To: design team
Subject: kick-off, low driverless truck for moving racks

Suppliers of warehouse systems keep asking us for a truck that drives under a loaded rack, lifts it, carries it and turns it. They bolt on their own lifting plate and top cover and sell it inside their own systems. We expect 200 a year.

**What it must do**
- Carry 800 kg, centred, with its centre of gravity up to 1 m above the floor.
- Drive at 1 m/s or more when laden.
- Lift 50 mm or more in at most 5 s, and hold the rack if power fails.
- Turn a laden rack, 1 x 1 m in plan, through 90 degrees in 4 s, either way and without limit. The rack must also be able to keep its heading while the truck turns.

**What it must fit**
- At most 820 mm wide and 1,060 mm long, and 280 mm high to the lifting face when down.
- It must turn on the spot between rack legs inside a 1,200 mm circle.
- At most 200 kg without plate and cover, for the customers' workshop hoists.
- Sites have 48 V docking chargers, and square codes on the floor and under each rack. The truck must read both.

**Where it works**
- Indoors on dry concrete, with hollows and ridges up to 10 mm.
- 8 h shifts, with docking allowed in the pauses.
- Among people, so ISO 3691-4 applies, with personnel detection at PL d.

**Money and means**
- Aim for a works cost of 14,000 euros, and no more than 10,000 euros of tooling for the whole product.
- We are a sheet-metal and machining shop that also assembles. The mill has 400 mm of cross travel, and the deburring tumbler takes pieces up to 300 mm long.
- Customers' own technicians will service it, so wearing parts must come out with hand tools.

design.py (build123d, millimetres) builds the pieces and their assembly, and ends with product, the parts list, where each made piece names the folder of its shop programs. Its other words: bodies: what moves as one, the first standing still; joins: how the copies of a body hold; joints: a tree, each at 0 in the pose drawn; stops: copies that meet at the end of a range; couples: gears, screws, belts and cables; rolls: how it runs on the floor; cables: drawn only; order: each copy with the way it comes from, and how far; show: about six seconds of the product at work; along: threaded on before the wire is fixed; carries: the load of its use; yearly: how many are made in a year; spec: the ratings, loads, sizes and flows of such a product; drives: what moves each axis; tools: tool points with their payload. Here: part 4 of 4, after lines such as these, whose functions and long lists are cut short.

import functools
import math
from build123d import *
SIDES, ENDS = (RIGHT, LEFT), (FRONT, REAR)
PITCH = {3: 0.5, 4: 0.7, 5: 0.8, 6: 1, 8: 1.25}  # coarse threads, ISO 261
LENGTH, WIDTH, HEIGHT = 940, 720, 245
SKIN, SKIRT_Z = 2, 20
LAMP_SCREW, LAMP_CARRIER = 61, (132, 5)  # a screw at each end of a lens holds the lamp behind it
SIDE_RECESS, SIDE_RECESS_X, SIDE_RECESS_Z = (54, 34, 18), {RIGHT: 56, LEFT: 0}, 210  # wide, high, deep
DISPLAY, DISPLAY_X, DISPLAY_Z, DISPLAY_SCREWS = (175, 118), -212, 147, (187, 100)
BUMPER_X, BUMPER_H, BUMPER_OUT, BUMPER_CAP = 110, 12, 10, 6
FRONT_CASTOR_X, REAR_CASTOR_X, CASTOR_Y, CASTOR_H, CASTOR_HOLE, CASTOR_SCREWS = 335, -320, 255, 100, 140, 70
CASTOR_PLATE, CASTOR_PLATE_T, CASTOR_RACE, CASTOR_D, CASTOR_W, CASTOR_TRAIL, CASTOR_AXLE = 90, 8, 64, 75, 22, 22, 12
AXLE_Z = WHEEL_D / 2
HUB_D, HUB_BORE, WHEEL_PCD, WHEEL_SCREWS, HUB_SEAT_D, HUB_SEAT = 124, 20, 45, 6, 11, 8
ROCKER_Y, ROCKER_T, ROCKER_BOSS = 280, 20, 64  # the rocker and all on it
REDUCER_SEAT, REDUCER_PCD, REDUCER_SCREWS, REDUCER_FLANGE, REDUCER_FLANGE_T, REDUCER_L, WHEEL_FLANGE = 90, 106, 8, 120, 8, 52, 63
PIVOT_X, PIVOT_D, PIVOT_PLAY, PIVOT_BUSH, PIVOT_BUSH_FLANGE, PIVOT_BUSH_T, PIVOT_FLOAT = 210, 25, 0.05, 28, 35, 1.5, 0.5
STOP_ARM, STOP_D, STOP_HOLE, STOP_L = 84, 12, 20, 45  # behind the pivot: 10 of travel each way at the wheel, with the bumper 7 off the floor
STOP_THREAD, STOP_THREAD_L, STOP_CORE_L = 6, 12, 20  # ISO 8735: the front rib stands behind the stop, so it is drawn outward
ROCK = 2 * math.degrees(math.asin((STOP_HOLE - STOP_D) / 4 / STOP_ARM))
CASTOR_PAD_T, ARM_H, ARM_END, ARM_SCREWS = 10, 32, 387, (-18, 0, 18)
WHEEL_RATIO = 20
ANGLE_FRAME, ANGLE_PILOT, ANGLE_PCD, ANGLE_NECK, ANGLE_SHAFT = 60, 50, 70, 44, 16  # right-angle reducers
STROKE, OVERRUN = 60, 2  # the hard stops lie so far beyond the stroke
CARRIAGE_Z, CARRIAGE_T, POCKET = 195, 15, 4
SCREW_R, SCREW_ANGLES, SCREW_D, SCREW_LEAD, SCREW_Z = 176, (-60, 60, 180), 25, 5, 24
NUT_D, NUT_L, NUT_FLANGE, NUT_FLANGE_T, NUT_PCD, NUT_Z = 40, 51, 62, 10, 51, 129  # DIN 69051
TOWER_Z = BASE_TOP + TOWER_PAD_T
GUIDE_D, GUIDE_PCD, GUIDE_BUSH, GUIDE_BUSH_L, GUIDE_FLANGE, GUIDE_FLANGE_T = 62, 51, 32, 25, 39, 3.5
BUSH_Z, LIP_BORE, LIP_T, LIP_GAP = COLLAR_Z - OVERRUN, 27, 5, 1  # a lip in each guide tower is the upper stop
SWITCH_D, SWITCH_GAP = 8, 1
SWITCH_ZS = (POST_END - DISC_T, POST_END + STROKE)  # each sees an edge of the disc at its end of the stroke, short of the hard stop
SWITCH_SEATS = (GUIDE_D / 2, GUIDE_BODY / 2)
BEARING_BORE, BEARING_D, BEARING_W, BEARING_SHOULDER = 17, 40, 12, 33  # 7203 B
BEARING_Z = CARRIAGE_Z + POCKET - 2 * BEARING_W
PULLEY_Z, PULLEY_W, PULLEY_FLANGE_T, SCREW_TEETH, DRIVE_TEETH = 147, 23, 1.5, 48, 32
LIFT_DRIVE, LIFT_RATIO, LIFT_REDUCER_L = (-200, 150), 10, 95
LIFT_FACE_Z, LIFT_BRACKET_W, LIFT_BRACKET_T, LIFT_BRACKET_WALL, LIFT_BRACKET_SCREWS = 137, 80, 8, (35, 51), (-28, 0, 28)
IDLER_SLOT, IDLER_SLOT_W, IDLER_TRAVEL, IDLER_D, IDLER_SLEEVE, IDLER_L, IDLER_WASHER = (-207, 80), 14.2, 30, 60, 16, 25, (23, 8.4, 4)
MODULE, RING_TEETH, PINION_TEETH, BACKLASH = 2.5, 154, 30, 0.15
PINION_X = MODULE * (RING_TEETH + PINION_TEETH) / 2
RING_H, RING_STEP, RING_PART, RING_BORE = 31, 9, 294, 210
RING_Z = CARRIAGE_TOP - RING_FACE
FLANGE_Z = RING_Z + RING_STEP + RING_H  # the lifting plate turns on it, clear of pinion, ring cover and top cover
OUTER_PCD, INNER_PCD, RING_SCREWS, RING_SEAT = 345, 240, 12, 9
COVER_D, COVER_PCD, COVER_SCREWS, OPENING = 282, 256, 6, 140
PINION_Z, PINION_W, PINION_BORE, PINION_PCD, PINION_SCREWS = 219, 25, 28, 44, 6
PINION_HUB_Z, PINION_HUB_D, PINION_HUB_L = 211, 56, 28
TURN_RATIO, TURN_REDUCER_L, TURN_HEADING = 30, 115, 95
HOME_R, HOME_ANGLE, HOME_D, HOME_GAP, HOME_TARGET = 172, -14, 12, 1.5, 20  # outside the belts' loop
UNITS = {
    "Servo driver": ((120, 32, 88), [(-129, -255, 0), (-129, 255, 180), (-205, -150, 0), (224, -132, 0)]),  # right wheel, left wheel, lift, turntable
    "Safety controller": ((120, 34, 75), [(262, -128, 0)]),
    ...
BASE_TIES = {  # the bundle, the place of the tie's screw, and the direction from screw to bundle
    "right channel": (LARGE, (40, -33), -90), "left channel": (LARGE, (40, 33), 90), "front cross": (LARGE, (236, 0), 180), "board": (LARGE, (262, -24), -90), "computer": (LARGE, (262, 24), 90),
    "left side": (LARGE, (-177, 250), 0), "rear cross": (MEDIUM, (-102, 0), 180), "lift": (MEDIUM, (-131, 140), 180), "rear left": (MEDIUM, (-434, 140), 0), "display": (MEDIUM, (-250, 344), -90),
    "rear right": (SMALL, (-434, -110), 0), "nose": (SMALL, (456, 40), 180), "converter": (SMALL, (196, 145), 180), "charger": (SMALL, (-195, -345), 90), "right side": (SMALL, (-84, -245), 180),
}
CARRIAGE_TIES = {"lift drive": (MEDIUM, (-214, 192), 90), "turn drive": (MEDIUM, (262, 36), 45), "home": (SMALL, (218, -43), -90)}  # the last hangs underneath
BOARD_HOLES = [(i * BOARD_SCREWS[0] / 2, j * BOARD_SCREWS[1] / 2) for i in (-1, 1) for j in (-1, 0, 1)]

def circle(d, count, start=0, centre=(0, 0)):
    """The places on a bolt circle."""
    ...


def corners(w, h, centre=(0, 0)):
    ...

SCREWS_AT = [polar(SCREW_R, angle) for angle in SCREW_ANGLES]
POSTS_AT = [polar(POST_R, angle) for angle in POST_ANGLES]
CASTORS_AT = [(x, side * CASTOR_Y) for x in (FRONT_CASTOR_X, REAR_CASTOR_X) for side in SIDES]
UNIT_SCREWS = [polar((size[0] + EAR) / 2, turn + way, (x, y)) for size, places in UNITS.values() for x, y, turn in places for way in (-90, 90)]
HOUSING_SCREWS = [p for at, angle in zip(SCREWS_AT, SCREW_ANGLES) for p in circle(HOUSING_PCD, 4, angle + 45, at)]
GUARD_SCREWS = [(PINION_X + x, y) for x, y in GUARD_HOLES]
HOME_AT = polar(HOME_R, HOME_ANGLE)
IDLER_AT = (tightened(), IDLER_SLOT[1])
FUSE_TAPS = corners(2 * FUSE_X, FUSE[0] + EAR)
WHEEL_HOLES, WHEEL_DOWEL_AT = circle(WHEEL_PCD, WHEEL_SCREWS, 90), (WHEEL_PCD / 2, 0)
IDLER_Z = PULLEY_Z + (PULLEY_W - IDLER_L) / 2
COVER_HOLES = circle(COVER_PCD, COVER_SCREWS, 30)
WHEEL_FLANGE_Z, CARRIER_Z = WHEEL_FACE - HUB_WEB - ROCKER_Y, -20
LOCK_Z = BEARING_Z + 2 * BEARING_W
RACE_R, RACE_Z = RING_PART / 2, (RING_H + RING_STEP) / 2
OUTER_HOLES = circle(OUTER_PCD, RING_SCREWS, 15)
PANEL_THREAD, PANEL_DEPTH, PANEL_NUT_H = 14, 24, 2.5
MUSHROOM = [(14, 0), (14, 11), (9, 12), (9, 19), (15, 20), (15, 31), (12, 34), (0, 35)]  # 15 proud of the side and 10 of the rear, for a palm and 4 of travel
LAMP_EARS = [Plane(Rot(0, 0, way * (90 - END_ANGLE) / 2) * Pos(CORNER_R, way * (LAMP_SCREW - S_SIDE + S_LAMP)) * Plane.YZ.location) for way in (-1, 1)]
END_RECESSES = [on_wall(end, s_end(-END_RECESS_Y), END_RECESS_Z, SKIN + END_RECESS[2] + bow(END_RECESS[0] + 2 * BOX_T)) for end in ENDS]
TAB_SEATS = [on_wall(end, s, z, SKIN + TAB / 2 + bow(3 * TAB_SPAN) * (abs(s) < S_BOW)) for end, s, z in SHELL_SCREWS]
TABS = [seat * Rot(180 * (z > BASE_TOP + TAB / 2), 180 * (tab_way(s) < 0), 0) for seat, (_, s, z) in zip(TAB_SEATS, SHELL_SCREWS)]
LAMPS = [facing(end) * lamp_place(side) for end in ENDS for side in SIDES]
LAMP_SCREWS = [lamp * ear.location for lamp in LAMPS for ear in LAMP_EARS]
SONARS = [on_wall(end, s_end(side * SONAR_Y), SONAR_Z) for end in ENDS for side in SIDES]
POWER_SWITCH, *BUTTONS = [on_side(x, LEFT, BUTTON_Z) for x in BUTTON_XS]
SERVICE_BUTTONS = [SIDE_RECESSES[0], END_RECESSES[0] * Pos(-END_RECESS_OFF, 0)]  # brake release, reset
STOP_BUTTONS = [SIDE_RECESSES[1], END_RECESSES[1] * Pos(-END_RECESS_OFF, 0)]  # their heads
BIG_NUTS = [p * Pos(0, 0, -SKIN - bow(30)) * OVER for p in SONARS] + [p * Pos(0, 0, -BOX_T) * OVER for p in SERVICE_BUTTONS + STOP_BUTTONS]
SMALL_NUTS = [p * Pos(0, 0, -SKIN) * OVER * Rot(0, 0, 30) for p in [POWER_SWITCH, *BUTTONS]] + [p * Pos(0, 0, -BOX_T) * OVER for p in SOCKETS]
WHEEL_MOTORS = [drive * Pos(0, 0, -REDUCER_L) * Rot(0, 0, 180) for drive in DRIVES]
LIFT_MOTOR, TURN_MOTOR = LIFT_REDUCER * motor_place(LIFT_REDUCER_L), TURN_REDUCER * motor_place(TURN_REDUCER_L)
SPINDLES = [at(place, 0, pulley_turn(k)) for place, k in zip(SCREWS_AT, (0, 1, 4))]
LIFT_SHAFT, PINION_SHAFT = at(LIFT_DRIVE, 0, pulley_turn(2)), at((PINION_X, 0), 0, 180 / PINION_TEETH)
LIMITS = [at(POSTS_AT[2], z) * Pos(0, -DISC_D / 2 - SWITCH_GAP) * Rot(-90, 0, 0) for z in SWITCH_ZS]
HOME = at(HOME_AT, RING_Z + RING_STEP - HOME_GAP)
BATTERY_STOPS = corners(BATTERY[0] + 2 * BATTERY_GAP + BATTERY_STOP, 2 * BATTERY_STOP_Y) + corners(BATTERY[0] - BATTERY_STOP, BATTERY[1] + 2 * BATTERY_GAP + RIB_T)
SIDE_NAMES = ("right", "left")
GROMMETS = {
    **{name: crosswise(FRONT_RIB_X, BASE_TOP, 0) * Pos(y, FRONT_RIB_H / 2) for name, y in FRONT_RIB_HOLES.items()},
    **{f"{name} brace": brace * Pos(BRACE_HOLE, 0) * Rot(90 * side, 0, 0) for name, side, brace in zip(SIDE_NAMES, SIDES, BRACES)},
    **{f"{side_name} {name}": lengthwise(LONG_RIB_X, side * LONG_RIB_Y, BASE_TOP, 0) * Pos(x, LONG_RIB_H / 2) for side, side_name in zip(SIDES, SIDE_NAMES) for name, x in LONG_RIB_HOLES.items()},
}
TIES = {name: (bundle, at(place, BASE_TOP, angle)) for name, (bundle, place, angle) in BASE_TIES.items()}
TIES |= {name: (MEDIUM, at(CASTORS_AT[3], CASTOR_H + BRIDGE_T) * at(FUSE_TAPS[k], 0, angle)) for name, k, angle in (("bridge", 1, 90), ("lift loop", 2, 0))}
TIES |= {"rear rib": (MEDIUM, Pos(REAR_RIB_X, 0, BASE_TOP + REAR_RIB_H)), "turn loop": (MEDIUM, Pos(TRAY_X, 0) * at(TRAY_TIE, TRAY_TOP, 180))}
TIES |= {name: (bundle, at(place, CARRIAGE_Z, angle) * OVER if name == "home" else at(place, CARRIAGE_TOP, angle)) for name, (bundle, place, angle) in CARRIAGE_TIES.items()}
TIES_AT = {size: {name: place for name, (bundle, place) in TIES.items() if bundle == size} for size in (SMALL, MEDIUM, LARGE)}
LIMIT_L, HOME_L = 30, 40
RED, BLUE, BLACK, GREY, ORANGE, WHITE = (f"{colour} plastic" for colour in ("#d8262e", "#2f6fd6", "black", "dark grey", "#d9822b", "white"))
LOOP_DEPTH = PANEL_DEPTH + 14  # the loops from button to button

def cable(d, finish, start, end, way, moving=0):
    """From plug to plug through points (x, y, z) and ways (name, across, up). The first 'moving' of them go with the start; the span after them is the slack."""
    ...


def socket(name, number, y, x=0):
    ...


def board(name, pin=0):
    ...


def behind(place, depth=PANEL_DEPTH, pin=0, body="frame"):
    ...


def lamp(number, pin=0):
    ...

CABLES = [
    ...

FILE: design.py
    cable(3, BLACK, behind(LIMITS[0], LIMIT_L + 8), board("lower limit"), [
        (-114, -191, 106), ("right signal", 4, 3.5), ("right channel", 4, 2), (82, -54, 54), ("front right", -0.5, 2.5), ("board", 3.5, -4.5), (319, -40, 73)]),
    cable(3, BLACK, behind(LIMITS[1], LIMIT_L + 8), board("upper limit"), [
        (-101, -217, 97), (-111, -133, 67), ("right signal", 0, 1), ("right channel", -1.5, 0), ("front right", 2.5, 1.5), ("board", 1.5, -7), (314, -35, 74)]),
    cable(3, BLACK, behind(HOME, HOME_L + 8, body="carriage"), board("home"), [(179, -46, 151), ("home", -0.5, 2.5), (344, 1, 154), ("turn loop", -4.5, 3), (309, -59, 76)], 2),
    cable(3, BLACK, socket("Sounder", 0, 0), board("sounder"), [
        ("left brace", -3, 10), (203, 174, 54), ("converter", -2, -2), ("front cross", -5.5, -5), ("board", -8, -3.5), (321, -38, 80)]),
    cable(4, BLACK, behind(BUTTONS[-1], pin=-1), board("buttons"), [
        (230, 280, 143), ("left brace", 1, 9.5), (206, 186, 71), ("converter", 2, 1.5), ("front cross", 5, -1.5), ("board", 4, 7), (330, -62, 90)]),
    cable(4, BLACK, behind(SONARS[0], pin=-1), board("sonars", -1), []),
    cable(4, BLACK, behind(SONARS[0], pin=1), behind(SONARS[1]), [(420, -96, 86), ("nose", 1, 2), (433, 92, 55)]),
    cable(4, BLACK, behind(SONARS[2], pin=-1), board("sonars", 1), [
        (-388, 226, 116), (-391, 296, 117), ("bridge", -1, -3), ("display", 1.5, -2), ("left side", 1.5, 3), (-155, 154, 77), ("left signal", -4, -9),
        ("left channel", -1.5, -8), ("front left", 6, 2.5), ("front cross", -0.5, -0.5), ("board", -2, -4.5), (309, -51, 90)]),
    cable(4, BLACK, behind(SONARS[2], pin=1), behind(SONARS[3], pin=1), [("rear left", 4.5, 1), (-409, 108, 66), ("rear right", -1, 2)]),
    cable(3, BLACK, lamp(0, -1), board("lamps", -1), [(406, -287, 105)]),
    cable(3, BLACK, lamp(0, 1), lamp(1), [(404, -290, 117), ("nose", 0, -1.5), (403, 287, 73)]),
    cable(3, BLACK, lamp(2, -1), board("lamps", 1), [
        (-305, 322, 82), ("display", 1.5, 5), (-178, 313, 51), ("left side", 5.5, -1.5), (-148, 187, 46), ("left signal", 9, -4.5),
        ("left channel", -0.5, -1), ("front left", 10, 2.5), ("front cross", -2, 8.5), ("board", -5.5, 7), (386, -64, 84)]),
    cable(3, BLACK, lamp(2, 1), lamp(3, -1), [(-429, 196, 60), ("rear left", -4.5, -3), ("rear right", 0.5, -2.5), (-405, -241, 91)]),

    *[cable(4, BLACK, behind(a, pin=-1), behind(b, pin=1), [tuple((behind(a, LOOP_DEPTH)[1] + behind(b, LOOP_DEPTH)[1]) / 2)]) for a, b in zip(BUTTONS, BUTTONS[1:])],
]


# ---------------------------------------------------------------- The product
UP, DOWN, AHEAD = [0, 0, 1], [0, 0, -1], [1, 0, 0]
CASTOR_NAMES = ("front right", "front left", "rear right", "rear left")


def some(name, count, block=0):
    """The names of count copies; block 1 is the next count, and so on."""
    return [f"{name}-{block * count + k + 1}" for k in range(count)]


def each(number, *names):
    return [f"{name}-{number}" for name in names]


def ties(*names):
    """The copies of these cable ties, and of their screws."""
    straps = {name: f"{kind}-{k + 1}" for kind, places in zip(TIE_NAMES, TIES_AT.values()) for k, name in enumerate(places)}
    return [straps[name] for name in names], [f"Tie screw-{list(TIES).index(name) + 1}" for name in names]


def way(place, sign=1):
    """The z axis of a place."""
    return [round(sign * v, 4) for v in Plane(place).z_dir]


def put(names, origin=UP, travel=60):
    return {"put": [names] if isinstance(names, str) else names, "from": origin, "travel": travel}


def group(name, steps, origin=UP, travel=260):
    return [{"group": name, "steps": steps}, put("@" + name, origin, travel)]


def made(name, material, finish, **more):
    return {name: {"folder": name.lower().replace(" ", "_"), "material": material, "finish": finish, **more}}


def bought(what, material, finish, grams, threads=(), **more):
    return {"bought": what, "material": material, "finish": finish, "grams": grams, **({"threads": list(threads)} if threads else {}), **more}


def threads(places, d, z0, z1, male=False, pitch=None):
    return [{"male": male, "d": d, "pitch": pitch or PITCH[d], "from": [x, y, z0], "to": [x, y, z1]} for x, y in places]


def fine(d, z0, z1, male=False):
    return threads([(0, 0)], d, z0, z1, male, 1)


def gearmotor(name, what, grams, case_threads, output_threads):
    """A servo with brake, encoder and reducer, sold as one unit."""
    parts = (("reducer", "steel", "aluminium", case_threads), ("reducer output", "steel", "bright steel", output_threads), ("motor", "aluminium", "black paint", ()), ("rotor", "steel", "bright steel", ()), ("brake", "steel", "black paint", ()), ("encoder", "aluminium", "black plastic", ()))
    return {f"{name} {part}": bought(what, material, finish, g, taps) for (part, material, finish, taps), g in zip(parts, grams)}


def gearmotor_parts(name, number=1):
    return each(number, *[f"{name} {part}" for part in ("reducer", "motor", "brake", "encoder", "reducer output", "rotor")])


STAINLESS, STEEL, ALUMINIUM = "stainless steel 304", "mild steel S235", "aluminium 6061-T6"
SHELL_PIECES = ("Front wall", "Rear wall", "Front band", "Rear band", "Rim", "Front floor", "Slot wall", "Deck", "Rear floor", "Rear deck", "Cover bracket", "Side recess", "End recess", "Port recess", "Ring cover")
FRAME_PIECES = ("Base plate", "Front rib", "Rear rib", "Long rib", "Tower rib", "Pivot brace", "Tower pad", "Battery stop", "Pivot lug", "Castor bridge", "Battery strap", "Camera bracket")
MADE = [
    *[made(name, STAINLESS, "brushed stainless steel") for name in SHELL_PIECES],
    *[made(name, STEEL, "black paint") for name in FRAME_PIECES],
    *[made(name, STEEL, "zinc steel") for name in ("Rocker", "Castor pad")],
    made("Carriage", STEEL, "zinc steel", threads=threads([HOME_AT], HOME_D, 0, CARRIAGE_T, pitch=1)),
    made("Guide tower", ALUMINIUM, "black anodised aluminium", threads=[{"male": False, "d": SWITCH_D, "pitch": 1, "from": [0, -seat, z - TOWER_Z], "to": [0, -GUIDE_BUSH / 2, z - TOWER_Z]} for z, seat in zip(SWITCH_ZS, SWITCH_SEATS)]),
    *[made(name, ALUMINIUM, "black anodised aluminium") for name in ("Nut tower", "Lift bracket", "Pinion guard")],
    made("Shell tab", ALUMINIUM, "aluminium"),
    *[made(name, "aluminium 5052-H32", "aluminium") for name in ("Name plate", "Electronics plate")],
    *[made(name, "steel C45", "blackened steel") for name in ("Bearing housing", "Pinion hub", "Stop disc", "Idler spacer")],
    made("Shaft washer", "steel C45", "nickel"),
    made("Wheel hub", "steel C45", "nickel"),
    made("Tyre", "rubber", "#1c1a22 rubber"),  # polyurethane of 92 Shore A
    made("Pivot pin", "alloy steel 42CrMo4", "blackened steel"),
    made("Guide post", "steel C45", "chrome"),
    made("Pinion", "case-hardening steel 16MnCr5", "bright steel"),
    made("Lamp lens", "acrylic", "white plastic"),
    made("Antenna cover", "acrylic", "#26262e plastic"),
    made("Charge block", "acetal (POM)", "black plastic"),
    made("Charge pad", "copper", "nickel"),
    made("Contact sleeve", "copper", "nickel"),
    made("Centre sleeve", "PETG", "black plastic"),
    made("IO board", "FR4", "green"),
]
FASTENERS = {  # screws are of class 10.9 or better, and those in metal go in with medium thread locker, as do the lock nuts of the ball screws
    "ISO7380 M3x6": ["Lamp screw"], "ISO7380 M3x8": ["Display screw", "Name plate screw"], "ISO7380 M4x10": ["Shell screw", "Ring cover screw", "Charge block screw"],
    "ISO7380 M5x20": ["Tab screw"], "ISO7380 M6x20": ["Ball nut screw"], "ISO7380 M6x25": ["Tower screw"], "ISO4026 M8x50": ["Jack screw"],
    "ISO4762 M3x6": ["Board screw", "Camera screw"], "ISO4762 M4x8": ["Tie screw", "Guard screw"], "ISO4762 M4x10": ["Camera bracket screw", "Unit screw", "Fuse screw", "Computer screw"],
    "ISO4762 M4x12": ["Sleeve screw", "Electronics plate screw"], "ISO4762 M5x12": ["Pivot screw"], "ISO4762 M5x16": ["Charge pad screw"], "ISO4762 M5x25": ["Pinion screw"], "ISO4762 M6x10": ["Strap screw"],
    "ISO4762 M6x25": ["Reducer screw", "Wheel screw", "Lift bracket screw"], "ISO4762 M8x16": ["Castor screw", "Idler clamp screw"], "ISO4762 M8x35": ["Ring screw", "Idler screw"],
    "ISO4762 M8x40": ["Rocker arm screw"], "ISO10642 M5x16": ["Lift reducer screw", "Shaft screw"], "ISO10642 M5x25": ["Turn reducer screw"], "ISO10642 M6x25": ["Housing screw"], "ISO10642 M8x20": ["Stop disc screw"],
    "ISO10642 M8x25": ["Post screw"], "ISO7089 M5": ["Charge pad washer"], "ISO10511 M3": ["Name plate nut"], "ISO10511 M4": ["Scanner nut"],
}
BLACK_SCREWS = ("Shell screw", "Charge block screw", "Display screw", "Wheel screw")
CASTOR = "twin-wheel AGV swivel castor, 75 x 22 polyurethane, top plate 90 x 90, 300 kg"
BALL_SCREW = "ball screw and nut 25 x 5 with wipers, thread 123 long, end machined, 16.9 kN"
BEARING = "angular contact ball bearing 7203 B 2RS, 17 x 40 x 12"
IDLER = "smooth belt idler 60 x 23 with sealed ball bearings, bore 8"
SLEWING_RING = "four-point ball slewing ring 210 x 390 x 40, 154 hardened outside teeth, module 2.5, sealed"
SAFETY_EDGE = "pressure-sensitive safety edge 12 x 10, 24 V, with end caps"
TIE_NAMES = ("Small cable tie", "Medium cable tie", "Large cable tie")
ANGLE_THREADS = threads(circle(ANGLE_PCD, 4, 45), 5, 0, -12.5)
shaft_thread = lambda end: threads([(0, 0)], 5, end - 0.5, end - 13.5)
panel = lambda what, finish, grams, m: bought(what, "plastic", finish, grams, fine(m, 0, -PANEL_THREAD, True))
BOUGHT = {
    **{name: {"bought": size, **({"finish": "blackened steel"} if name in BLACK_SCREWS else {})} for size, names in FASTENERS.items() for name in names},
    **gearmotor("Wheel", "wheel drive: servo motor 48 V 750 W 3000 rpm with brake, two-channel safety encoder and 20:1 planetary reducer", (2100, 1300, 1750, 750, 650, 150), (), threads(WHEEL_HOLES, 6, WHEEL_FLANGE_Z, WHEEL_FLANGE_Z - 16)),
    **gearmotor("Lift", "servo motor 48 V 400 W 3000 rpm with brake, encoder and 10:1 right-angle planetary reducer", (1450, 230, 900, 350, 400, 90), ANGLE_THREADS, shaft_thread(PULLEY_Z - LIFT_FACE_Z + PULLEY_W)),
    **gearmotor("Turn", "servo motor 48 V 400 W 3000 rpm with brake, encoder and 30:1 right-angle planetary reducer", (1650, 300, 900, 350, 400, 90), ANGLE_THREADS, shaft_thread(PINION_HUB_Z - CARRIAGE_Z + PINION_HUB_L)),
    "Castor plate": bought(CASTOR, "steel", "zinc steel", 650),
    "Castor fork": bought(CASTOR, "steel", "zinc steel", 400),
    "Castor wheels": bought(CASTOR, "polyurethane", "dark grey rubber", 600),
    "Pivot bush": bought("flanged composite bush 25 x 28 x 11.5, flange 35", "mild steel strip with sintered bronze and PTFE lining", "tin-plated steel", 15),
    "Guide bush": bought("flanged sintered bush 25 x 32 x 25, flange 39 x 3.5", "sintered bronze", "bronze", 61),
    "Rocker stop": bought("hardened dowel pin 12 m6 x 45 with inside thread, steel, ISO 8735", "hardened steel", "bright steel", 36, threads([(0, 0)], STOP_THREAD, STOP_L, STOP_L - STOP_THREAD_L)),
    "Ring dowel": bought("hardened dowel pin 8 m6 x 24, steel, ISO 8734", "hardened steel", "bright steel", 9),
    "Ring diamond pin": bought("hardened diamond locating pin, shank 8 m6 x 12, head 7.9 x 12, steel", "hardened steel", "bright steel", 7),
    "Wheel dowel": bought("hardened diamond locating pin, shank 6 m6 x 8, head 6 g6 x 8, steel", "hardened steel", "bright steel", 3),
    "Housing dowel": bought("hardened dowel pin 6 m6 x 20, steel, ISO 8734", "hardened steel", "bright steel", 4),
    "Tab washer": bought("heavy washer DIN 7349 M5, 15 x 2", "steel", "zinc steel", 2.4),
    "Idler washer": bought("hardened clamping washer DIN 6340 M8, 23 x 4", "hardened steel", "blackened steel", 11),
    "Scanner stud": {"bought": "STUD M4x12", "finish": "stainless steel"},  # the hardened stainless grade, for 304 sheet
    "Pinion key": bought("round-ended shaft key 5 x 5 x 25 to DIN 6885", "steel C45", "bright steel", 5),
    "Key": bought("round-ended shaft key 5 x 5 x 16 to DIN 6885", "steel C45", "bright steel", 3),
    "Ball screw": bought(BALL_SCREW, "bearing steel", "bright steel", 540, threads([(0, 0)], SCREW_D, SCREW_Z, PULLEY_Z, True, SCREW_LEAD) + fine(BEARING_BORE, LOCK_Z - 2, LOCK_Z + 8, True)),
    "Ball nut": bought(BALL_SCREW, "bearing steel", "grey steel", 400, threads([(0, 0)], SCREW_D, NUT_FLANGE_T - NUT_L, NUT_FLANGE_T, False, SCREW_LEAD)),
    "Lock nut": bought("bearing lock nut KM3, M17 x 1", "steel", "blackened steel", 13, fine(BEARING_BORE, 0, 5)),
    "Bearing inner ring": bought(BEARING, "bearing steel", "bright steel", 22),
    "Bearing outer ring": bought(BEARING, "bearing steel", "bright steel", 43),
    "Screw pulley": bought("timing pulley HTD 5M, 48 teeth, 20 between the flanges, bore 17, keyway", "steel C45", "zinc steel", 760),
    "Drive pulley": bought("timing pulley HTD 5M, 32 teeth, 20 between the flanges, bore 16, keyway", "steel C45", "zinc steel", 310),
    "Belt": bought("timing belt round-tooth 5 mm, 9 wide, polyurethane on steel cords, endless, 1300 long, 260 teeth", "rubber", "black rubber", 48, flexible=True),
    "Idler sleeve": bought(IDLER, "steel", "bright steel", 28),
    "Idler roller": bought(IDLER, "steel", "bright steel", 400),
    "Slewing inner ring": bought(SLEWING_RING, "alloy steel 42CrMo4", "bright steel", 7400, threads(COVER_HOLES, 4, RING_H, RING_H - 10)),
    "Slewing toothed ring": bought(SLEWING_RING, "alloy steel 42CrMo4", "bright steel", 11700, threads(OUTER_HOLES, 8, RING_STEP + RING_H, RING_STEP + RING_H - 18)),
    "Slewing ring seal": bought(SLEWING_RING, "rubber NBR", "black rubber", 10),
    "Limit switch": bought("inductive proximity switch M8 x 1, 24 V, 2 mm", "brass", "nickel", 15, fine(SWITCH_D, 0, -LIMIT_L, True)),
    "Limit switch nut": {"bought": "ISO4035 M8x1"},
    "Home switch": bought("inductive proximity switch M12 x 1, 24 V, 3 mm", "brass", "nickel", 30, fine(HOME_D, 0, -HOME_L, True)),
    "Home switch nut": bought("hex lock nut M12x1, 15 across flats, 2.5 high", "brass", "nickel", 2, fine(HOME_D, 0, 2.5)),
    "Battery": bought("lithium iron phosphate battery pack 48 V 30 Ah with protection board (BMS), thermistors and switch input", "steel", "black paint", 15000),
    "Battery pad": bought("self-adhesive EPDM foam pad 40 x 40 x 10", "foam", "black rubber", 2),
    "Servo driver": bought("servo driver 48 V 25 A, 60 A peak, with 24 V logic supply, CAN, brake output, chopper, quick stop and safe torque off (PL d)", "aluminium", "black paint", 450),
    "Safety controller": bought("two-channel safety controller, PL d, 24 V 3 W, with speed monitor, field switching and delayed relay outputs", "plastic", "dark grey plastic", 300),
    "Converter": bought("DC-DC converter 48 V to 24 V, 8 A, 200 W", "aluminium", "black anodised aluminium", 420),
    "Main fuse": bought("bolt-down fuse 80 V 63 A in its covered holder", "plastic", "black plastic", 70),
    "Control fuse": bought("bolt-down fuse 80 V 10 A in its covered holder", "plastic", "black plastic", 70),
    "Fuse panel": bought("four-way blade fuse block 58 V 100 A with minus bus, fuses 2 x 25 A and 2 x 15 A", "plastic", "black plastic", 150),
    "Contactor": bought("sealed DC contactor 80 V 100 A with mirror contact, coil 24 V 3 W", "plastic", "black plastic", 190),
    "Precharge relay": bought("precharge relay 80 V 5 A with 22 ohm resistor and delayed contactor output, coil 24 V 1 W", "plastic", "black plastic", 50),
    "Brake resistor": bought("aluminium-housed brake resistor 2.2 ohm, 1.5 kJ a stop, with thermal cut-out", "aluminium", "aluminium", 100),
    "Sounder": bought("voice sounder 24 V 3 W", "plastic", "black plastic", 60),
    "Computer": bought("fanless navigation computer 24 V 15 W with inertial sensor, radio and CAN", "aluminium", "black anodised aluminium", 750),
    "Code camera": bought("code reading camera with ring light, 24 V 3 W", "aluminium", "black anodised aluminium", 140),
    "Laser scanner": bought("safety laser scanner 270 degrees, 80 x 80 x 95, Type 3, PL d, category 3, two OSSD outputs, switched protective fields to 5 m, 60 ms, 24 V 6 W", "plastic", "black plastic", 500),
    "Display": bought("7 inch touch panel 24 V 5 W", "plastic", "black plastic", 520, threads(corners(*DISPLAY_SCREWS), 3, 0, -7)),
    "Infrared link": bought("infrared charger link 24 V 0.5 W", "plastic", "black plastic", 20),
    "Antenna": bought("flat adhesive Wi-Fi antenna 2.4 and 5 GHz", "plastic", "black plastic", 8),
    "Lamp strip": bought("potted LED strip 24 V 1 W on a bent aluminium carrier", "aluminium", "white plastic", 24, [{"male": False, "d": 3, "pitch": PITCH[3], "from": list(ear.offset(-SKIN).origin), "to": list(ear.offset(-SKIN - LAMP_CARRIER[1]).origin)} for ear in LAMP_EARS]),
    "Tie mount": bought("self-adhesive cable tie mount 36 x 16", "pa66", "black plastic", 3),
    "Ultrasonic sensor": panel("ultrasonic distance sensor M22, 24 V 0.5 W, CAN", "black plastic", 25, 22),
    "Service button": panel("short-body black push button M22, 24 V 3 A, 1 NO", "black plastic", 30, 22),
    "Stop button": panel("emergency stop button 22 mm, 30 mm head, 35 high, twist release, 2 NC, short body", "red plastic", 40, 22),
    "Power switch": panel("short-body black latching push button M19, 60 V, 1 NO", "black plastic", 25, 19),
    "Panel button": panel("short-body black push button M19, 24 V, 1 NO", "black plastic", 25, 19),
    "Service socket": panel("round keyed panel socket 19 mm, 12 poles, 60 V", "black plastic", 25, 19),
    "Charge inlet": panel("round keyed panel socket 19 mm, 2 shrouded poles, 60 V 10 A", "black plastic", 25, 19),
    "Large panel nut": bought("hex lock nut M22x1, 26 across flats, 2.5 high", "brass", "nickel", 4, fine(22, 0, PANEL_NUT_H)),
    "Small panel nut": bought("hex lock nut M19x1, 22 across flats, 2.5 high", "brass", "nickel", 3, fine(19, 0, PANEL_NUT_H)),
    "Ring terminal": bought("straight tinned cable lug, M5 eye, for 10 mm2", "copper", "tin", 3),
    "Grommet": bought("rubber grommet for a 30 mm hole, 30 x 24, 8 mm panel", "rubber", "black rubber", 6, flexible=True),
    **{name: bought("nylon tie with an M4 screw eye, 3.6 wide, 180 N", "pa66", "black plastic", 0.8) for name in TIE_NAMES},
    "Bumper": bought(SAFETY_EDGE, "rubber EPDM", "#c81e37 rubber", 150),
    "Bumper cap": bought(SAFETY_EDGE, "rubber EPDM", "black rubber", 1),
    "Plate standoff": bought("brass pillar M4 x 10 with 8 mm stud", "brass", "brass", 3, threads([(0, 0)], 4, 0, -8, True) + threads([(0, 0)], 4, 10, 1.5)),
    "Board standoff": bought("brass pillar M3 x 8 with 6 mm stud", "brass", "brass", 2, threads([(0, 0)], 3, 0, -6, True) + threads([(0, 0)], 3, 8, 1.5)),
}

RING_PINS = each(1, "Ring dowel", "Ring diamond pin")
BODIES = {
    "frame": ["Base plate-1"],
    "carriage": [
        *each(1, "Carriage", "Lift bracket", "Idler sleeve", "Idler spacer", "Idler washer", "Idler screw", "Idler clamp screw", "Jack screw", "Slewing inner ring", "Slewing ring seal", "Centre sleeve", "Ring cover", "Pinion guard", "Home switch", "Home switch nut"),
        *[copy for name in ("Guide post", "Post screw", "Stop disc", "Stop disc screw", "Bearing housing", "Housing dowel", "Lift bracket screw") for copy in some(name, 3)],
        *gearmotor_parts("Lift")[:4], *gearmotor_parts("Turn")[:4], *some("Lift reducer screw", 4), *some("Turn reducer screw", 4), *some("Bearing outer ring", 6), *some("Housing screw", len(HOUSING_SCREWS)),
        *RING_PINS, *some("Ring screw", RING_SCREWS), *some("Sleeve screw", 4), *some("Ring cover screw", COVER_SCREWS), *some("Guard screw", len(GUARD_SCREWS)), *some("Belt", 2), *[copy for kind in ties(*CARRIAGE_TIES) for copy in kind],
    ],
    "turntable": ["Slewing toothed ring-1"],
    "pinion": [*each(1, "Pinion", "Pinion hub", "Pinion key", "Turn reducer output"), *each(2, "Shaft washer", "Shaft screw"), *some("Pinion screw", PINION_SCREWS)],
    "turn rotor": ["Turn rotor-1"],
    "drive pulley": [*each(1, "Drive pulley", "Lift reducer output", "Shaft washer", "Shaft screw"), "Key-4"],
    "lift rotor": ["Lift rotor-1"],
    "idler": ["Idler roller-1"],
    **{f"screw {k + 1}": [*each(k + 1, "Ball screw", "Key", "Screw pulley", "Lock nut"), *some("Bearing inner ring", 2, k)] for k in range(3)},
}


def hinge(name, on, place, axis, **more):
    return {"name": name, "type": "hinge", "on": on, "moves": name, "at": list(place), "axis": list(axis), **more}


JOINTS = [
    {"name": "lift", "type": "slide", "on": "frame", "moves": "carriage", "at": [*POSTS_AT[0], BUSH_Z], "axis": UP, "range": [-OVERRUN, STROKE + OVERRUN]},
    hinge("turntable", "carriage", (0, 0, RING_Z + RACE_Z), UP),
    hinge("pinion", "carriage", (PINION_X, 0, CARRIAGE_Z), UP),
    hinge("turn rotor", "carriage", TURN_MOTOR.position, way(TURN_MOTOR)),
    hinge("drive pulley", "carriage", (*LIFT_DRIVE, LIFT_FACE_Z), UP),
    hinge("lift rotor", "carriage", LIFT_MOTOR.position, way(LIFT_MOTOR)),
    hinge("idler", "carriage", (*IDLER_AT, IDLER_Z + IDLER_L / 2), UP),
    *[hinge(f"screw {k + 1}", "carriage", (*place, BEARING_Z + BEARING_W), UP) for k, place in enumerate(SCREWS_AT)],
]
BELTED = {"screw 1": "Screw pulley-1", "screw 2": "Screw pulley-2", "drive pulley": "Drive pulley-1", "idler": "Idler roller-1"}
COUPLES = [
    {"follows": "pinion", "drive": "turntable", "ratio": -RING_TEETH / PINION_TEETH, "between": ["Pinion-1", "Slewing toothed ring-1"]},
    {"follows": "turn rotor", "drive": "pinion", "ratio": TURN_RATIO, "between": ["Turn rotor-1", "Turn reducer output-1"], "unit": True},
    *[{"follows": f"screw {k}", "drive": "lift", "ratio": 360 / SCREW_LEAD, "between": each(k, "Ball screw", "Ball nut"), "unit": True} for k in (1, 2, 3)],
    *[{"follows": wheel, "drive": "screw 3", "between": [copy, "Screw pulley-3"], "belt": belt, **({"crossed": True} if wheel == "idler" else {})} for wheel, copy in BELTED.items() for belt in some("Belt", 2)],
    {"follows": "lift rotor", "drive": "drive pulley", "ratio": LIFT_RATIO, "between": ["Lift rotor-1", "Lift reducer output-1"], "unit": True},
]
STOPS = [{"joint": "lift", "at": -OVERRUN, "between": ["Guide post-1", "Guide bush-1"]}, {"joint": "lift", "at": STROKE + OVERRUN, "between": ["Stop disc-1", "Guide tower-1"]}]
# Lift: rack, plate and carriage weigh 8.5 kN and pull 210 N, and each belt has a working pull of 400 N: if one breaks, the other holds
# the rack. Rated is 0.73 N m at the motor; the driver's current limit of 1.2 N m is the peak, and puts 220 N in each belt.
# Turntable: the reducer's 30 N m x 154 / 30, against 110 N m to start a rack.
# Wheels: 2.39 N m x 20 x 0.94, against 31 N m for 1 t at 0.5 m/s2; the tyres bear over a fifth of the laden weight and grip to 58 N m.
DRIVEN = [
    {"joint": "lift", "by": ["Lift motor-1", "Lift rotor-1"], "rated": 11000, "peak": 18000, "speed": 15, "brake": True},
    {"joint": "turntable", "by": ["Turn motor-1", "Turn rotor-1"], "rated": 150, "peak": 240, "speed": 114, "brake": True},
]
for k, (side, name) in enumerate(zip(SIDES, SIDE_NAMES)):
    n = k + 1
    BODIES[f"{name} rocker"] = [*each(n, "Rocker", "Castor pad", "Castor plate"), *gearmotor_parts("Wheel", n)[:4], *some("Pivot bush", 2, k), *some("Reducer screw", REDUCER_SCREWS, k), *some("Castor screw", 4, k), *some("Rocker arm screw", len(ARM_SCREWS), k)]
    BODIES[f"{name} wheel"] = [*each(n, "Wheel hub", "Tyre", "Wheel dowel", "Wheel reducer output"), *some("Wheel screw", WHEEL_SCREWS, k)]
    BODIES[f"{name} rotor"] = [f"Wheel rotor-{n}"]
    JOINTS += [
        hinge(f"{name} rocker", "frame", (PIVOT_X, side * (ROCKER_Y + ROCKER_T / 2), AXLE_Z), (0, 1, 0), range=[-ROCK, ROCK], holds_by="load"),  # the floor under wheel and castor sets it
        hinge(f"{name} wheel", f"{name} rocker", (0, side * (ROCKER_Y + ROCKER_T), AXLE_Z), (0, 1, 0)),
        hinge(f"{name} rotor", f"{name} rocker", WHEEL_MOTORS[k].position, (0, 1, 0)),
    ]
    COUPLES.append({"follows": f"{name} rotor", "drive": f"{name} wheel", "ratio": WHEEL_RATIO, "between": each(n, "Wheel rotor", "Wheel reducer output"), "unit": True})
    STOPS += [{"joint": f"{name} rocker", "at": end, "between": each(n, "Rocker", "Rocker stop")} for end in (-ROCK, ROCK)]
    DRIVEN.append({"joint": f"{name} wheel", "by": each(n, "Wheel motor", "Wheel rotor"), "rated": 45, "peak": 110, "speed": 764, "brake": True})
for k, ((x, y), name) in enumerate(zip(CASTORS_AT, CASTOR_NAMES)):
    BODIES[f"{name} swivel"], BODIES[f"{name} castor"] = [f"Castor fork-{k + 1}"], [f"Castor wheels-{k + 1}"]
    JOINTS += [
        hinge(f"{name} swivel", f"{SIDE_NAMES[k]} rocker" if x > 0 else "frame", (x, y, CASTOR_H - CASTOR_PLATE_T), UP),
        hinge(f"{name} castor", f"{name} swivel", (x - CASTOR_TRAIL, y, CASTOR_D / 2), (0, 1, 0)),
    ]

ON_BASE = [*each(1, "Front rib", "Rear rib"), *some("Battery stop", len(BATTERY_STOPS)), *some("Long rib", 2), *some("Tower rib", 2), *some("Pivot brace", 2), *some("Tower pad", 6), *some("Pivot lug", 4), *some("Castor bridge", 2)]
WELDS = [
    *[(copy, "Base plate-1") for copy in ON_BASE],
    *[(f"Long rib-{k}", rib_) for k in (1, 2) for rib_ in each(1, "Front rib", "Rear rib")],
    *[(f"Castor bridge-{k}", "Rear rib-1") for k in (1, 2)],
    *[(f"Pivot lug-{k}", "Front rib-1") for k in (1, 3)],
    *[(f"Pivot brace-{k}", other) for k in (1, 2) for other in ("Front rib-1", f"Pivot lug-{2 * k - 1}")],
    *[each(k, "Tower rib", "Long rib") for k in (1, 2)],
    *[(copy, "Front wall-1") for copy in [*each(1, "Rear wall", "Front band", "Rim", "Front floor", "End recess"), *some("Side recess", 2)]],
    *[(copy, "Rear wall-1") for copy in [*each(1, "Rear band", "Rear floor", "Rear deck", "Port recess"), *each(2, "Rim", "End recess", "Side recess")]],
    *[(copy, "Front band-1") for copy in each(1, "Deck", "Rim")], *[(copy, "Rear band-1") for copy in ("Rear deck-1", "Rim-2")],
    *[(copy, "Slot wall-1") for copy in [*each(1, "Front floor", "Deck"), *some("Cover bracket", 2)]],
    ("Rear deck-1", "Rear floor-1"), ("Rim-1", "Rim-2"),
]
WALLS = ("Front wall-1", "Rear wall-1")
GLUED = [  # with acrylic foam tape, which lets plastics and steel grow apart
    *[(f"Lamp lens-{k + 1}", WALLS[k // 2]) for k in range(4)], ("Tie mount-1", WALLS[1]),
    *[(f"Bumper-{k + 1}", WALLS[k]) for k in range(2)],
    *[(f"Bumper cap-{k + 1}", WALLS[k // 2]) for k in range(4)],
    ("Antenna cover-1", WALLS[1]), ("Antenna-1", "Antenna cover-1"), ("Infrared link-1", WALLS[1]), *[(pad, "Battery strap-1") for pad in some("Battery pad", 2)],
]
PRESSED = [
    *[(f"Pivot bush-{k + 1}", f"Rocker-{k // 2 + 1}") for k in range(4)],
    *[(f"Rocker stop-{k // 2 + 1}", f"Pivot lug-{k + 1}") for k in range(4)],
    *[each(k, "Guide bush", "Guide tower") for k in (1, 2, 3)],
    *[(dowel, "Carriage-1") for dowel in RING_PINS], each(1, "Slewing ring seal", "Slewing inner ring"),
    *[each(n, "Wheel dowel", "Wheel hub") for n in (1, 2)], *[each(k, "Housing dowel", "Bearing housing") for k in (1, 2, 3)],
    *[(f"Scanner stud-{k + 1}", ("Front floor-1", "Rear floor-1")[k // 2]) for k in range(4)],
]


def castor(n):
    return each(n, "Castor plate", "Castor fork", "Castor wheels")


def rocker_steps(k):
    n, out, inward = k + 1, [0, SIDES[k], 0], [0, -SIDES[k], 0]
    return [
        *group(f"{SIDE_NAMES[k]} drive", [
            put(f"Rocker-{n}"), put(f"Pivot bush-{2 * n - 1}", inward), put(f"Pivot bush-{2 * n}", out),
            put(gearmotor_parts("Wheel", n), inward, 120), put(some("Reducer screw", REDUCER_SCREWS, k), inward, 200),
            *group(f"{SIDE_NAMES[k]} wheel", [put(f"Wheel hub-{n}"), put(f"Tyre-{n}", out), put(f"Wheel dowel-{n}", inward)], out, 80), put(some("Wheel screw", WHEEL_SCREWS, k), out),
            put(f"Castor pad-{n}", DOWN), put(some("Rocker arm screw", len(ARM_SCREWS), k)), put(castor(n), DOWN, 120), put(some("Castor screw", 4, k), DOWN, 120),
        ]),
        put(f"Pivot pin-{n}", out, 100), put(some("Pivot screw", 2, k), out), put(f"Rocker stop-{n}", out, 100),
    ]


def keyed(name, shaft):
    return put(name, [round(v, 4) for v in Plane(shaft).x_dir], 12)


def through_wall(name, places, travel=40):
    return [put(f"{name}-{k + 1}", way(place), travel) for k, place in enumerate(places)]


def tied(*names, origin=UP):
    """The ties are closed once the cables are in."""
    return [put(copies_, origin) for copies_ in ties(*names)]


TO_RIGHT, TO_LEFT, ASTERN = [0, -1, 0], [0, 1, 0], [-1, 0, 0]
# Service. From above: battery, fuses, contactors and pinion; with the lift raised and a short key, the belts' tension, drivers, board and
# computer. From outside: the wheels. From below: the castors. A wheel drive comes out with its rocker, once the shell is unscrewed and
# unplugged and the rocker stop is drawn by its thread, with the lugs shimmed against the rocker. The belts are changed from above, with
# the lift down: take off the slewing ring, back off the idler, slip the belts off the drive pulley, unplug the carriage, take out the
# post and housing screws and lift it off. Posts, ball screws and towers stay as they were lined up.
# The pinion has its own guard. Belts and ring are guarded by the top cover and the lifting plate, which aren't fitted yet: the robot
# must not work without them.
ORDER = [
    put("Base plate-1"), put(some("Tower pad", 6)), put(some("Long rib", 2)), put("Rear rib-1"), put("Front rib-1"), put(some("Tower rib", 2)), put(some("Castor bridge", 2)),
    put(["Pivot lug-1", "Pivot lug-3"]), put(some("Pivot brace", 2)), put(["Pivot lug-2", "Pivot lug-4"]), put(some("Battery stop", len(BATTERY_STOPS))),
    *through_wall("Grommet", GROMMETS.values(), travel=12), *tied(*BASE_TIES, "bridge", "lift loop", "rear rib"),
    put(some("Nut tower", 3) + some("Guide tower", 3), UP, 120), put(some("Tower screw", 24), DOWN), put(some("Guide bush", 3)),  # the towers are tightened once the carriage is on
    put(some("Limit switch", 2), TO_RIGHT, 30), put(some("Limit switch nut", 2), TO_RIGHT, 40),
    put(castor(3), DOWN, 120), put(castor(4), DOWN, 120), put(some("Castor screw", 8, 1), DOWN, 120),
    *group("cameras", [put("Camera bracket-1"), put("Code camera-2", DOWN, 120), put(some("Camera screw", 2, 1), DOWN, 120), put("Code camera-1"), put(some("Camera screw", 2))]), put(some("Camera bracket screw", 4), UP, 120),
    *rocker_steps(0), *rocker_steps(1),
    put(each(1, "Main fuse", "Control fuse")), put(some("Fuse screw", len(FUSE_TAPS))),
    put([copy for name, (_, places) in UNITS.items() for copy in some(name, len(places))], UP, 160), put(some("Unit screw", len(UNIT_SCREWS)), UP, 160),
    put(some("Plate standoff", 4)), put("Electronics plate-1", UP, 140), put(some("Electronics plate screw", 4)), *tied("turn loop"),
    put("Computer-1", UP, 140), put(some("Computer screw", 2)), put(some("Board standoff", len(BOARD_HOLES))), put("IO board-1", UP, 140), put(some("Board screw", len(BOARD_HOLES))),
    *[step for k in range(3) for step in (
        put(each(k + 1, "Ball nut", "Ball screw"), UP, 140), put(some("Ball nut screw", 4, k)), keyed(f"Key-{k + 1}", SPINDLES[k]), put(f"Screw pulley-{k + 1}", UP, 80),
        *group(f"housing {k + 1}", [put(f"Bearing housing-{k + 1}"), put(f"Housing dowel-{k + 1}")], UP, 60),
        put(each(2 * k + 1, "Bearing inner ring", "Bearing outer ring")), put(each(2 * k + 2, "Bearing inner ring", "Bearing outer ring")), put(f"Lock nut-{k + 1}"))],
    *group("carriage", [
        put("Carriage-1"), put(RING_PINS), put(some("Guide post", 3), DOWN), put(some("Post screw", 3)),
        put(gearmotor_parts("Turn"), DOWN), put(some("Turn reducer screw", 4)), put("Home switch-1", DOWN), put("Home switch nut-1", DOWN),
        *group("lift drive", [put(gearmotor_parts("Lift")), put("Lift bracket-1"), put(some("Lift reducer screw", 4)), keyed("Key-4", LIFT_SHAFT), put("Drive pulley-1"), put("Shaft washer-1"), put("Shaft screw-1")], DOWN, 80),
        put(some("Lift bracket screw", 3)), *tied("lift drive", "turn drive"), *tied("home", origin=DOWN),
        put("Idler spacer-1", DOWN), put("Idler washer-1"), put("Idler clamp screw-1"), put(each(1, "Idler sleeve", "Idler roller"), DOWN), put("Idler screw-1", DOWN),
    ]),
    # The endless belts are laid on the three screw pulleys and round the left guide tower while these are open from above. The carriage
    # comes down with its idler backed off and their slack held inboard, clear of the lift drive. They are then lifted over the top of the
    # drive pulley, one after the other, and the jack screw tightens them
    {"put": some("Belt", 2), "in_place": "wound"}, put("Jack screw-1", ASTERN),
    put(some("Housing screw", len(HOUSING_SCREWS))), put(some("Stop disc", 3), DOWN), put(some("Stop disc screw", 3), DOWN),
    put("Centre sleeve-1"), put(some("Sleeve screw", 4)), keyed("Pinion key-1", PINION_SHAFT), put("Pinion hub-1"), put("Shaft washer-2"), put("Shaft screw-2"),
    put(each(1, "Slewing inner ring", "Slewing toothed ring", "Slewing ring seal")), put(some("Ring screw", RING_SCREWS)), put("Ring cover-1"), put(some("Ring cover screw", COVER_SCREWS)),
    put("Pinion-1"), put(some("Pinion screw", PINION_SCREWS)), put("Pinion guard-1"), put(some("Guard screw", len(GUARD_SCREWS))),

    *group("shell", [
        put("Front wall-1"), put("End recess-1", way(END_RECESSES[0], -1)), put("Side recess-1", TO_LEFT), put("Front floor-1", UP, 100), put(some("Scanner stud", 2)), put("Slot wall-1", UP, 100), put("Front band-1"), put("Deck-1"), put(some("Cover bracket", 2)), put("Rim-1"),
        put("Rear wall-1", ASTERN), put("End recess-2", way(END_RECESSES[1], -1)), put("Side recess-2", TO_RIGHT), put("Port recess-1", TO_LEFT), put("Rear floor-1", UP, 100), put(some("Scanner stud", 2, 1)), put("Rear band-1"), put("Rear deck-1", UP, 100), put("Rim-2"),
        put(some("Laser scanner", 2), DOWN, 220), put(some("Scanner nut", 4), DOWN, 170),
        *[put(f"{name}-{k + 1}", [round(sign * v, 4) for v in Plane(place).x_dir], 30) for name, sign in (("Lamp lens", 1), ("Lamp strip", -1)) for k, place in enumerate(LAMPS)],
        *through_wall("Lamp screw", LAMP_SCREWS), put("Tie mount-1", TO_RIGHT),
        put("Antenna cover-1", TO_RIGHT), put("Antenna-1", TO_LEFT), put("Infrared link-1", TO_LEFT), put("Name plate-1", TO_RIGHT), put(some("Name plate screw", 4), TO_RIGHT), put(some("Name plate nut", 4), TO_LEFT),
        *group("charge contacts", [put("Charge block-1"), put(some("Charge pad", 2), TO_RIGHT), put(some("Contact sleeve", 4), TO_LEFT), put(some("Ring terminal", 2) + some("Charge pad washer", 2), TO_LEFT), put(some("Charge pad screw", 4), TO_LEFT)], TO_LEFT, 60), put(some("Charge block screw", 4), TO_RIGHT),
        put("Display-1", TO_RIGHT), put(some("Display screw", 4), TO_LEFT),
        *through_wall("Ultrasonic sensor", SONARS), *through_wall("Service button", SERVICE_BUTTONS), *through_wall("Stop button", STOP_BUTTONS), *through_wall("Large panel nut", BIG_NUTS),
        put("Power switch-1", TO_LEFT), *through_wall("Panel button", BUTTONS), put(each(1, "Service socket", "Charge inlet"), TO_RIGHT), *through_wall("Small panel nut", SMALL_NUTS),
        *[put(f"Shell tab-{k + 1}", way(seat, -1), 30) for k, seat in enumerate(TAB_SEATS)], *through_wall("Shell screw", TAB_SEATS),
    ]),
    put(some("Tab washer", len(TABS)), DOWN), put(some("Tab screw", len(TABS)), DOWN),  # the shell is centred on the wheels before these are tightened
    put(["Bumper-1", *some("Bumper cap", 2)], AHEAD, 400), put(["Bumper-2", *some("Bumper cap", 2, 1)], ASTERN, 400),
    put("Battery-1", UP, 230), *group("strap", [put("Battery strap-1"), put(some("Battery pad", 2), DOWN)], UP, 150), put(some("Strap screw", 2), UP, 150),
]
PAYLOAD = 800

product = {
    "name": "Under-rack lifting AGV",
    "yearly": 200,
    "pieces": {**{name: entry for piece in MADE for name, entry in piece.items()}, **BOUGHT},
    "bodies": BODIES,
    "joins": [[*pair, how] for how, pairs in (("weld", WELDS), ("glue", GLUED), ("press", PRESSED), ("overmould", [each(n, "Tyre", "Wheel hub") for n in (1, 2)])) for pair in pairs],
    "joints": JOINTS,
    "stops": STOPS,
    "couples": COUPLES,
    "drives": DRIVEN,
    "rolls": {"along": AHEAD, "wheels": [*[[f"{name} wheel", f"Tyre-{k + 1}"] for k, name in enumerate(SIDE_NAMES)], *[[f"{name} castor", f"Castor wheels-{k + 1}"] for k, name in enumerate(CASTOR_NAMES)]]},
    "tools": [{"on": "Slewing toothed ring-1", "at": [0, 0, FLANGE_Z], "payload_kg": PAYLOAD}],
    "carries": [{"on": ["Slewing toothed ring-1"], "newtons": PAYLOAD * 9.81}],
    # Rails. Neither pole is tied to the frame.
    #   48 V: battery (30 Ah, 60 A; the power switch wakes its BMS) > 63 A main fuse > main contactor > fuse panel, in 10 mm2 red and
    #   blue. From there two-core: 2.5 mm2 on 25 A to each wheel's driver, 1.5 mm2 on 15 A to those of lift and turntable. The precharge
    #   relay fills the drivers' capacitors through 22 ohm (2.5 A) before it lets the contactor close. The left driver's chopper and the
    #   brake resistor on its "aux" take what a full battery won't: 700 J a stop at most.
    #   48 V charge, 30 A: pads > charge contactor > main fuse; the pads are dead until the infrared link has found the charger.
    #   48 V charge by hand, 8 A: inlet > control fuse > main fuse. No contactor lies in this way, so it revives a flat battery, and it
    #   feeds the converter meanwhile.
    #   24 V: main fuse > 10 A control fuse > converter (8 A), ahead of the contactor. One branch > IO board (5 A fuse) > computer, safety
    #   controller and small loads, 2.5 A. The other > "aux" of the turntable's driver > bus > logic, encoders and brakes of all four, 2.1 A.
    #   5 V and 3.3 V, 0.1 A: made on the IO board for its controller and CAN.
    # Loads
    #   Right and left wheel (20 A, 50 A peak in the phases), lift and turntable (11 A, 30 A peak): each has its own driver, with one
    #   cable for phases and brake on "motor" and one on "encoder". The grey bus carries 24 V, CAN, quick stop and safe torque off;
    #   a stub takes CAN to the battery.
    #   Safety controller: both stop buttons, in series at the plug, and the reset on "buttons"; the bumpers on "bumpers"; the second
    #   channel of each wheel's encoder on "encoders"; the lift's two switches on "supply"; each scanner's supply, two OSSDs and field
    #   selection on "scanners". It picks the field by speed, direction and lift, and allows a short field only under 0.3 m/s.
    #   From the scanners to safe torque off the stop has two channels: PL d, category 3 (ISO 13849-1).
    #   A scanner's trip gives a quick stop on the motors, within the tyres' grip (1 m/s2, 0.72 m from 1.2 m/s; the long field reaches
    #   1.2 m beyond the bumper), then safe torque off; the contactor stays closed. A stop button or bumper gives the same ramp, and
    #   1.3 s later "outputs" drops the contactor too and reads its mirror contact back. The brakes close at standstill, or at once if
    #   the speed doesn't follow the ramp.
    #   Brake release: while it is held, the button itself feeds 24 V (1 A, own fuse) by "wheel brakes" and each wheel driver's "aux" to
    #   the brake, whatever contactor, drivers and programs do, so that the robot can be pushed clear.
    #   Computer: scanner data, both cameras and the display (each with its 24 V), antenna, the service socket's network pairs.
    #   IO board: limit and home switches, four panel buttons (a fifth input is spare), the service socket's pendant lines, sonars, infrared
    #   link, lamps, sounder, charge contactor; each on the socket of that name. There is no fan: the base plate cools drivers and converter.
    "cables": CABLES,
    "order": ORDER,
    "show": [
        {"move": {"roll": 500}, "seconds": 1.5},
        {"move": {"lift": STROKE}, "seconds": 1.5},
        {"move": {"turntable": 180}, "seconds": 1.6},
        {"move": {"roll": 0}, "seconds": 1.5},
        {"move": {"lift": 0}, "seconds": 1.2},
    ],
    "spec": {"size": [LENGTH + 2 * BUMPER_OUT, WIDTH + BUMPER_OUT + MUSHROOM[-1][1] - SKIN - SIDE_RECESS[2], FLANGE_Z], "grams": 175000, "volts": 48, "run_hours": 8},
}
